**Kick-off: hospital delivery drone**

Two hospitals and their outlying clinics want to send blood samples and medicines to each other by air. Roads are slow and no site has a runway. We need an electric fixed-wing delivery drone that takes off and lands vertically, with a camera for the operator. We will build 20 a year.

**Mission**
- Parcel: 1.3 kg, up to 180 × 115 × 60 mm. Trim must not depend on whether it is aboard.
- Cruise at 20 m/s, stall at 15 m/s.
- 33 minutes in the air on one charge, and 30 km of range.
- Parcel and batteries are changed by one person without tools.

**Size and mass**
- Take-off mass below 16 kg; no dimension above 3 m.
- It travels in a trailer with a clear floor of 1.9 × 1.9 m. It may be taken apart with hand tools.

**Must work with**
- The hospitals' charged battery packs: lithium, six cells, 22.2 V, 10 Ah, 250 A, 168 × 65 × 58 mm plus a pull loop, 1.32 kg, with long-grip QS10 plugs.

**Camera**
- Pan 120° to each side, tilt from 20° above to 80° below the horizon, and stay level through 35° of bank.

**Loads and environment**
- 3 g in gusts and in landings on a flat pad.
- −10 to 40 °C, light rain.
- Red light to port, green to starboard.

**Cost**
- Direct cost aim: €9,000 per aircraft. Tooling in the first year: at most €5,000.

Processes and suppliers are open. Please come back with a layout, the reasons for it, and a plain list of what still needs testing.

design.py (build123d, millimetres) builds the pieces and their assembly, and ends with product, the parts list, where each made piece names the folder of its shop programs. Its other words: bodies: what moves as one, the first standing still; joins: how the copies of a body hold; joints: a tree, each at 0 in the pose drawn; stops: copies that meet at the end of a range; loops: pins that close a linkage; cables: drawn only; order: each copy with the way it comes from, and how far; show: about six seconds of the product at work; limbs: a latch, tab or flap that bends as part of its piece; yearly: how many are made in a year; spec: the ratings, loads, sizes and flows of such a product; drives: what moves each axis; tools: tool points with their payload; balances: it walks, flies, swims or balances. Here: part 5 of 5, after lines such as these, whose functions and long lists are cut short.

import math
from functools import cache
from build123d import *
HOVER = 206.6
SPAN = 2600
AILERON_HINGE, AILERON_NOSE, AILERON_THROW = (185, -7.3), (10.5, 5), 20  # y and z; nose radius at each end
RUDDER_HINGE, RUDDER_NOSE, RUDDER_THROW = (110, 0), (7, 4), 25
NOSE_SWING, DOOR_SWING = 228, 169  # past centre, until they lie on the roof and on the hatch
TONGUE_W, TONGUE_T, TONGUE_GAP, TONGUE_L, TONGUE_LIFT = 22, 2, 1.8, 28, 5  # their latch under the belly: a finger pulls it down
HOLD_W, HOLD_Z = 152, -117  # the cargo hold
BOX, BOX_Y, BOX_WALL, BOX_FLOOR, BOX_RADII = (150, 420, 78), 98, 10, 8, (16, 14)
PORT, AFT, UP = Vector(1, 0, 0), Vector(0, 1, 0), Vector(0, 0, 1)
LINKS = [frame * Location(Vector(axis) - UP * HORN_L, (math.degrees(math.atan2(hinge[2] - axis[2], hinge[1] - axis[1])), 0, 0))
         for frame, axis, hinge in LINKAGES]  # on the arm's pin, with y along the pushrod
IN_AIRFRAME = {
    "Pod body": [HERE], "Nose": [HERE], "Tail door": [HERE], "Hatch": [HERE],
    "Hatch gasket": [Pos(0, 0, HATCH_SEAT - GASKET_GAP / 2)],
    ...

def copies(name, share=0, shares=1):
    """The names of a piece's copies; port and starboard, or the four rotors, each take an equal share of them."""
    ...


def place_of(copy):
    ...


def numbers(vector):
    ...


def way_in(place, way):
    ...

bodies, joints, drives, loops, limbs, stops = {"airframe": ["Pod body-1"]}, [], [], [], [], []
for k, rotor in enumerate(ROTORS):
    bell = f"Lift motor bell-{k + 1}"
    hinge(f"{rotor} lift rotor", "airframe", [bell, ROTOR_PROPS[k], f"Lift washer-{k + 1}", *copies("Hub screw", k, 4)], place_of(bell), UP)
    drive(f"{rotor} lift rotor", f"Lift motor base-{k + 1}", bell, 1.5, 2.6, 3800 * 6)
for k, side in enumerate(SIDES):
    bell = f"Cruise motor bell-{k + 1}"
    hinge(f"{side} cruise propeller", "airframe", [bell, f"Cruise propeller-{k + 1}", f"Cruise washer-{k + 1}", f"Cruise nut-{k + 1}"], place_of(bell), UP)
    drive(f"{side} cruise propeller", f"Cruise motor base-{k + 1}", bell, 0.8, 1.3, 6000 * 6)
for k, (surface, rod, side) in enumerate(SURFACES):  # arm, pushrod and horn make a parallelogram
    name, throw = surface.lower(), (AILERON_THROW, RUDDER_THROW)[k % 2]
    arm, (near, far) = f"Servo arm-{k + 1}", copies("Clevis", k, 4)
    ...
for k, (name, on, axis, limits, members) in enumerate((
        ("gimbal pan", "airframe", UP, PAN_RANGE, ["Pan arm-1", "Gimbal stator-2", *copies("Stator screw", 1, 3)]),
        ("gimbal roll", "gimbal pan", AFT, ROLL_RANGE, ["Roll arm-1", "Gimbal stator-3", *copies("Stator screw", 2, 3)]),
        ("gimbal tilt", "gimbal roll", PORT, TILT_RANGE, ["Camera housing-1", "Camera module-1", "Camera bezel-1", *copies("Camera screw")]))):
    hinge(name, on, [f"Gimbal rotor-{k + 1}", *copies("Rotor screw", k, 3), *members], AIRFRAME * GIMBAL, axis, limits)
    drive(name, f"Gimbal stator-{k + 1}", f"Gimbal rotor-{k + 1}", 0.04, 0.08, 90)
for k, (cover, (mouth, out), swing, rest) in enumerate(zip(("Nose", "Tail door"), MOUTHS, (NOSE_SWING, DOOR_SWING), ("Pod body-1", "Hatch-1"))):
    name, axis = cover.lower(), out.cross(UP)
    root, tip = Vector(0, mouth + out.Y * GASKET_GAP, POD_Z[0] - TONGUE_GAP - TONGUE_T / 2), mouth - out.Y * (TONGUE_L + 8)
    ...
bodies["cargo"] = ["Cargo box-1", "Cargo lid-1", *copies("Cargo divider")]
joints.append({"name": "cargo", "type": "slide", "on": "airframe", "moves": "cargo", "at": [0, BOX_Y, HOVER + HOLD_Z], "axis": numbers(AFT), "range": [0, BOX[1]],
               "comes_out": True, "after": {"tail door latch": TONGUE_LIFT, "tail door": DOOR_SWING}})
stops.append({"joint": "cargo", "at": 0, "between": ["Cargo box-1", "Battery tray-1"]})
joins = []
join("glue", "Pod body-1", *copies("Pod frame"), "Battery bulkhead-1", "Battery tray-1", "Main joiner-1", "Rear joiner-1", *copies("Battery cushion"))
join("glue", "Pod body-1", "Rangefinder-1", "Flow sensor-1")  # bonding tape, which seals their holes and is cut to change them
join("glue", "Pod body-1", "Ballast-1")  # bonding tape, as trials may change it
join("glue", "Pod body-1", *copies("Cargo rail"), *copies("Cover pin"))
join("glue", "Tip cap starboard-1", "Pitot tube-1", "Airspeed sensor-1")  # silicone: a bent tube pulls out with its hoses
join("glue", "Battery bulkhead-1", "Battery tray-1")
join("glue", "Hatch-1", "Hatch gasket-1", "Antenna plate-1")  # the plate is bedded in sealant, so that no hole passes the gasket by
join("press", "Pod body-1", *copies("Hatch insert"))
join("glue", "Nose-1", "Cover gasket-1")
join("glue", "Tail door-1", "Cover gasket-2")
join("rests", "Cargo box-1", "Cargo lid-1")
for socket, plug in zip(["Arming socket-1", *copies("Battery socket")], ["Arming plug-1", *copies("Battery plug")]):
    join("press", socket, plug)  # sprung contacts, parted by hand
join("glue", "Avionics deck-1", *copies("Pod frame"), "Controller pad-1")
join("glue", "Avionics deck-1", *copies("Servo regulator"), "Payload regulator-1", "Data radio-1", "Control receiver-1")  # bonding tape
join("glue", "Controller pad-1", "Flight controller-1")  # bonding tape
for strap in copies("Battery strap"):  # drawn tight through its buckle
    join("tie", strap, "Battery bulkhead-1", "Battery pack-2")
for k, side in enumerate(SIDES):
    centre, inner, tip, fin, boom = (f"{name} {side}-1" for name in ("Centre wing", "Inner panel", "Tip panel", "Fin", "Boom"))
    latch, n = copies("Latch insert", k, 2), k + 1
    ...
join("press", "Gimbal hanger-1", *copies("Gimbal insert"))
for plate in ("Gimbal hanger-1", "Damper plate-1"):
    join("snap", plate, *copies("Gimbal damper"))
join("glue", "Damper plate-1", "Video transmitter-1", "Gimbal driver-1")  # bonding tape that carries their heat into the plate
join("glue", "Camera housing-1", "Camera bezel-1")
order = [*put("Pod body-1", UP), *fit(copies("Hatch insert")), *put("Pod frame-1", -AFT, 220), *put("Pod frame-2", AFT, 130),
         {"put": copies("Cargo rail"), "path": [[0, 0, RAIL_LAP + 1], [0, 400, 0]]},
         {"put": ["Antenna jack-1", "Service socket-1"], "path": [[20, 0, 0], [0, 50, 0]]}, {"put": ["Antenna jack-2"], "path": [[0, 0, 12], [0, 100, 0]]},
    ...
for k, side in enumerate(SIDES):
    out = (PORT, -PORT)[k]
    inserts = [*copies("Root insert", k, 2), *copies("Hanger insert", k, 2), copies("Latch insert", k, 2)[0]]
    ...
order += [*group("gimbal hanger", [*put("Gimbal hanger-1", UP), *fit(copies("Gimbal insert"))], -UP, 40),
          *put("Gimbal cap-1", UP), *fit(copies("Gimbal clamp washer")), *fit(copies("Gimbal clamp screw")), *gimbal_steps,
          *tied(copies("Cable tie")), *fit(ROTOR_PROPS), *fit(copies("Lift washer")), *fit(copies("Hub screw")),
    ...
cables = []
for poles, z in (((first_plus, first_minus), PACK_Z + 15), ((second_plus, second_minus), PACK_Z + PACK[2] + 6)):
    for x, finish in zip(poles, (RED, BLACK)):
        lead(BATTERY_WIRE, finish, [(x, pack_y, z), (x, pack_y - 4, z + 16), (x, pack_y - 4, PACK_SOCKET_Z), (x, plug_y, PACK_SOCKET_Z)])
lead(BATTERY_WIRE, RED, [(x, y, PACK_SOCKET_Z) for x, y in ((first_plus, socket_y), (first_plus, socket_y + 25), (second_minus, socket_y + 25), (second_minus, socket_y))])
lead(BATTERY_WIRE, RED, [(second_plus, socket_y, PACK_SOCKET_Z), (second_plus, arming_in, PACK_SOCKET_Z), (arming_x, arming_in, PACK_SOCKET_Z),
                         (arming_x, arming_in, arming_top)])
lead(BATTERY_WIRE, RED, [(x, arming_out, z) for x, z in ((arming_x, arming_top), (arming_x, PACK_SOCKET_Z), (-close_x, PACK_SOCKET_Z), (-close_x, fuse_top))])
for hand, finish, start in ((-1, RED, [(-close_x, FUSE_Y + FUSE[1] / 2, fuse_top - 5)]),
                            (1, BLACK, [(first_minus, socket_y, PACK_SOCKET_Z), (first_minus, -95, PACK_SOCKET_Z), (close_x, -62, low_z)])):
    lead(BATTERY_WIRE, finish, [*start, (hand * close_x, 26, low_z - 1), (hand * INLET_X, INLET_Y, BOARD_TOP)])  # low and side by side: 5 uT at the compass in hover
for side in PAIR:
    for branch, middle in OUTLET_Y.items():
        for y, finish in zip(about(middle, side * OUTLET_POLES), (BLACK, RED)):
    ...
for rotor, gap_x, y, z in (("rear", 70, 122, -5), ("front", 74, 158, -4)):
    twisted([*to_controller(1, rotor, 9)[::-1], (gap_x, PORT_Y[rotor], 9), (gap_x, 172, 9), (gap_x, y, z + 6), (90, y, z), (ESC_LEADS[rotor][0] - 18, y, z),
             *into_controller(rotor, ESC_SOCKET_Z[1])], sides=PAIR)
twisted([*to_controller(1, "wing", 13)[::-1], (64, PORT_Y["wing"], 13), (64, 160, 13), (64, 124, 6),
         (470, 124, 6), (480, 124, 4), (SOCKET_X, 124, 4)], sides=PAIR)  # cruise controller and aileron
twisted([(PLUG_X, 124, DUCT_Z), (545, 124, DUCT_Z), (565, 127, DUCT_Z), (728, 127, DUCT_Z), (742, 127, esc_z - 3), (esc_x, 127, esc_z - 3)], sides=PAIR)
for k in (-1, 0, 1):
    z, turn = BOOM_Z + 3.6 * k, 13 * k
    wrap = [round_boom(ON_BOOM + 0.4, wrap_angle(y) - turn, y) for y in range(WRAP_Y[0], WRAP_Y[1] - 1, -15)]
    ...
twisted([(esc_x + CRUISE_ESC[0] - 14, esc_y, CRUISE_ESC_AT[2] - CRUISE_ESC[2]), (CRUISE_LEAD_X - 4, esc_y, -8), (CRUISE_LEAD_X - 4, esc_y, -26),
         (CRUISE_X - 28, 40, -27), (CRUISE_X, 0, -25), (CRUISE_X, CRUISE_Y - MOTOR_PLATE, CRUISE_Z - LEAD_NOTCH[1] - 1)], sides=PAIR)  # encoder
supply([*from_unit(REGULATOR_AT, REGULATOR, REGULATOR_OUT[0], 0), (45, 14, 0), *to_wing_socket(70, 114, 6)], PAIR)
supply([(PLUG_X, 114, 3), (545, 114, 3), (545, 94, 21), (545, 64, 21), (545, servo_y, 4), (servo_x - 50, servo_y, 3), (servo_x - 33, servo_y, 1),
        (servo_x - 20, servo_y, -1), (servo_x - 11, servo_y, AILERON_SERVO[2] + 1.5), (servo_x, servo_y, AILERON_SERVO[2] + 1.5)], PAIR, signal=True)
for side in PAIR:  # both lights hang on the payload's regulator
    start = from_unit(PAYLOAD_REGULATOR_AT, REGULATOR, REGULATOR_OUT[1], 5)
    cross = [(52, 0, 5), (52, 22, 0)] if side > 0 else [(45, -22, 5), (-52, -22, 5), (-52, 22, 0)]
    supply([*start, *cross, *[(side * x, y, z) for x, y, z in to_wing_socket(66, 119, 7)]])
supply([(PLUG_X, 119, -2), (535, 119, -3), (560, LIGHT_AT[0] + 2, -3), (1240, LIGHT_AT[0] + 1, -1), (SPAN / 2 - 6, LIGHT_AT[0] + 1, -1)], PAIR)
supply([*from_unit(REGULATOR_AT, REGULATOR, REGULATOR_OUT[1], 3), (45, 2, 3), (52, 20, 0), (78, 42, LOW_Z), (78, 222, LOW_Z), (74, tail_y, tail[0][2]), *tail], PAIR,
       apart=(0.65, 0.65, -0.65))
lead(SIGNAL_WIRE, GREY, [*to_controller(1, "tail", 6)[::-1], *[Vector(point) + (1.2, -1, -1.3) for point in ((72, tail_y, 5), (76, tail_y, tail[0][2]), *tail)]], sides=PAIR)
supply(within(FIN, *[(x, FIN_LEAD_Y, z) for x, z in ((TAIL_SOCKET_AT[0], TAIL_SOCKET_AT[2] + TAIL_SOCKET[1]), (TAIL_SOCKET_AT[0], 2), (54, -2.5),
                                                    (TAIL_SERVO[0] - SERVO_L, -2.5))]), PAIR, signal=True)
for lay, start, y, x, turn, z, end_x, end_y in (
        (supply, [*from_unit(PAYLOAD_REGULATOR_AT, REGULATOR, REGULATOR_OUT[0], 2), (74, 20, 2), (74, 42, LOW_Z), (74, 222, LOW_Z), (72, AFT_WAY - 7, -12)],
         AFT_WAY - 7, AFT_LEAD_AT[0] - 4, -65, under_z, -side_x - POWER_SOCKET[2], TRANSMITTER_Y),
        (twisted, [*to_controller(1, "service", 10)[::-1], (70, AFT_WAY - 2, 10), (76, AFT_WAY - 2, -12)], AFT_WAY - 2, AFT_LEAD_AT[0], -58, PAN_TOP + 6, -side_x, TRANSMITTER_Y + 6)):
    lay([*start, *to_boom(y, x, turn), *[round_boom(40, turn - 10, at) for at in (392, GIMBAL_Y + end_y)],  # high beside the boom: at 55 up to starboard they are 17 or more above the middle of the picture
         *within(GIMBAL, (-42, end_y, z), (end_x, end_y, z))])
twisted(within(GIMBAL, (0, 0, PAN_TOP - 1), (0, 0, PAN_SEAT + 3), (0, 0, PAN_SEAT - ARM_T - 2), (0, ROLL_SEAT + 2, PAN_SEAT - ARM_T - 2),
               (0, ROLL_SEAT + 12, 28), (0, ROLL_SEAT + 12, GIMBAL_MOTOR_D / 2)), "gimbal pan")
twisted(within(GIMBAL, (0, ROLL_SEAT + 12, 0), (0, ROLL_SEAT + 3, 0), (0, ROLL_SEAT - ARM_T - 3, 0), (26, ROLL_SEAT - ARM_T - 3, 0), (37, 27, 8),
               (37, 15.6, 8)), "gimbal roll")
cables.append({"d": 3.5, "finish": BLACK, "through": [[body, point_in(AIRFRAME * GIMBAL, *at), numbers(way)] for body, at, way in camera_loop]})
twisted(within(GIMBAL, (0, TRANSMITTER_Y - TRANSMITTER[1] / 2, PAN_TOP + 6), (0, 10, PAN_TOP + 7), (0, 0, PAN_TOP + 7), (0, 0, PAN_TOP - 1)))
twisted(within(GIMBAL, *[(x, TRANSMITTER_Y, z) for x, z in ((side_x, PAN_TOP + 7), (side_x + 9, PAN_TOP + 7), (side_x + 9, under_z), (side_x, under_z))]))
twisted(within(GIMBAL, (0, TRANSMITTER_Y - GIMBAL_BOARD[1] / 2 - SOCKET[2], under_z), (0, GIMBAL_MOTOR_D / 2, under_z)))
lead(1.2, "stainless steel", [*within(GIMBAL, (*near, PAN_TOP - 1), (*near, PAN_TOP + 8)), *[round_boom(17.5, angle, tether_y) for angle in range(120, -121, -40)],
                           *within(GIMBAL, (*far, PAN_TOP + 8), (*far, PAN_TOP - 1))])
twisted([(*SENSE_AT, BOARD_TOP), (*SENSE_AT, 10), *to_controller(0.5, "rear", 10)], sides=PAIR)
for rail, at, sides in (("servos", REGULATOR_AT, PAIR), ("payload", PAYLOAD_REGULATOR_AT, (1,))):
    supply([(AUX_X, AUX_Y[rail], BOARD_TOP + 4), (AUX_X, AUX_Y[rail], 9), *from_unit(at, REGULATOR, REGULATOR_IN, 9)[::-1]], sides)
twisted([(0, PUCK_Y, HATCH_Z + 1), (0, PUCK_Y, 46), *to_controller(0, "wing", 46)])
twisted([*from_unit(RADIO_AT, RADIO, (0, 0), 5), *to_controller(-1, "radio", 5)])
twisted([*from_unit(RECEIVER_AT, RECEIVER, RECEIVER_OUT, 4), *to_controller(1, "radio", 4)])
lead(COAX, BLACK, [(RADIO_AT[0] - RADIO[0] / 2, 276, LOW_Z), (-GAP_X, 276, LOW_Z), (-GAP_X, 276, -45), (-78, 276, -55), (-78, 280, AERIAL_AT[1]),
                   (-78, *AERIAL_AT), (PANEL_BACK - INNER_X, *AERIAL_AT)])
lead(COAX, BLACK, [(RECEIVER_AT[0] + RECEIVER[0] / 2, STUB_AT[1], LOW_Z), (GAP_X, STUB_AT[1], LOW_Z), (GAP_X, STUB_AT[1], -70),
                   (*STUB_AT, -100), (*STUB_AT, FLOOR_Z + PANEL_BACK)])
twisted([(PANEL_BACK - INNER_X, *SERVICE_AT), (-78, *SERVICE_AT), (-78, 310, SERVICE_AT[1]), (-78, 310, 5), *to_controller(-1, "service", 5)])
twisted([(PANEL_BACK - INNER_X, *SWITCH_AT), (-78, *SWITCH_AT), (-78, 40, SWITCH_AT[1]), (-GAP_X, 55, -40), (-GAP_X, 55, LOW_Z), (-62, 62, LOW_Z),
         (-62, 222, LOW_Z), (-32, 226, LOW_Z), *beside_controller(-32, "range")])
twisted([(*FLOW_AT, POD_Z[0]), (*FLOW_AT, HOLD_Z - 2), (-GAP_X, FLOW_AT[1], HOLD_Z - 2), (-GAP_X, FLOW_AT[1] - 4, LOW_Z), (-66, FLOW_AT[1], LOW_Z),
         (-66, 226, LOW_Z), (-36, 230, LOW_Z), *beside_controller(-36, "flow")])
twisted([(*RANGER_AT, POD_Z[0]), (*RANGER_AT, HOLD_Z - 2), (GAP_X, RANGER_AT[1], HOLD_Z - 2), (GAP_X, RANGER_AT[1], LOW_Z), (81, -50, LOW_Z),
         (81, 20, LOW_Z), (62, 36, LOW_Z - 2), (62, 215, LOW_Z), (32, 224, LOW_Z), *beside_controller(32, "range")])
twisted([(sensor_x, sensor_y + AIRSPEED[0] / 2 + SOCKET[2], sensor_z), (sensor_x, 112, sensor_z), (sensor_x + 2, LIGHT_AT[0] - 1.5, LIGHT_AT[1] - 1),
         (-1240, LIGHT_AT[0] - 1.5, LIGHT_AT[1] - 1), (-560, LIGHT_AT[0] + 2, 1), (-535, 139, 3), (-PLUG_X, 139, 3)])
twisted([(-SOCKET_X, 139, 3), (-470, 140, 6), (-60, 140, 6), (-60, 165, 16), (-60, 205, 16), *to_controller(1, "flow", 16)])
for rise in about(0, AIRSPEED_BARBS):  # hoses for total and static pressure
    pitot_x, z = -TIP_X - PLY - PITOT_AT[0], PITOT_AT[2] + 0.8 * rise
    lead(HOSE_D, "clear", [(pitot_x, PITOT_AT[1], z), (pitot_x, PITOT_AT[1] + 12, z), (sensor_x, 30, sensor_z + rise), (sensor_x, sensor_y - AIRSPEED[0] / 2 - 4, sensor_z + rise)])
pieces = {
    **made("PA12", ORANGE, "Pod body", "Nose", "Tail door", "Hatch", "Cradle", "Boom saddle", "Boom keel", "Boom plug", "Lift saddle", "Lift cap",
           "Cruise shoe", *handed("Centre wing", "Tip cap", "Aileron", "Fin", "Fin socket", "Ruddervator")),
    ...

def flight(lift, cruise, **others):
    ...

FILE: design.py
product = {
    "name": "VTOL fixed-wing delivery drone",
    "yearly": 20,
    "pieces": pieces,
    "bodies": bodies,
    "joins": joins,
    "joints": joints,
    "loops": loops,
    "limbs": limbs,
    "stops": stops,
    "drives": drives,
    "tools": [{"on": "Cargo box-1", "at": [0, BOX_Y, HOVER + HOLD_Z + BOX_FLOOR], "payload_kg": 1.3}],
    "balances": True,
    "cables": cables,
    "order": order,
    "show": [flight(4, 0, camera=(-80, 0, 70)),
             flight(8, 3, camera=(80, 25, 30), pitch=RUDDER_THROW),
             flight(9, 8, camera=(0, -25, 0), pitch=-RUDDER_THROW, roll=AILERON_THROW),
             flight(12, 10, camera=(0, 0, 80), roll=-AILERON_THROW, parked=True),
             {"move": {"tail door latch": TONGUE_LIFT}, "seconds": 0.2}, {"move": {"tail door": DOOR_SWING}, "seconds": 0.8},
             {"move": {"cargo": BOX[1] / 2}, "seconds": 0.8}],
    "spec": {"grams": 10855,  # an estimate for a laminate airframe: 12 kg at take-off, less 1.3 kg in the box, and 155 g of ballast; nylon shells add 1.5 kg
             "size": [SPAN + 32, None, None], "volts": 44.4, "watts": 600, "run_hours": 0.55, "use": "outdoor",
             "loads": [*[{"on": plate, "newtons": 80, "way": way_in(place_of(plate), -UP)} for plate in copies("Lift plate")],  # full thrust
                       *[{"on": plate, "newtons": 50, "way": numbers(-AFT)} for plate in copies("Cruise plate")],
                       {"on": "Battery tray-1", "newtons": 80, "way": numbers(-UP)}]},  # the packs in a landing at 3 g
}
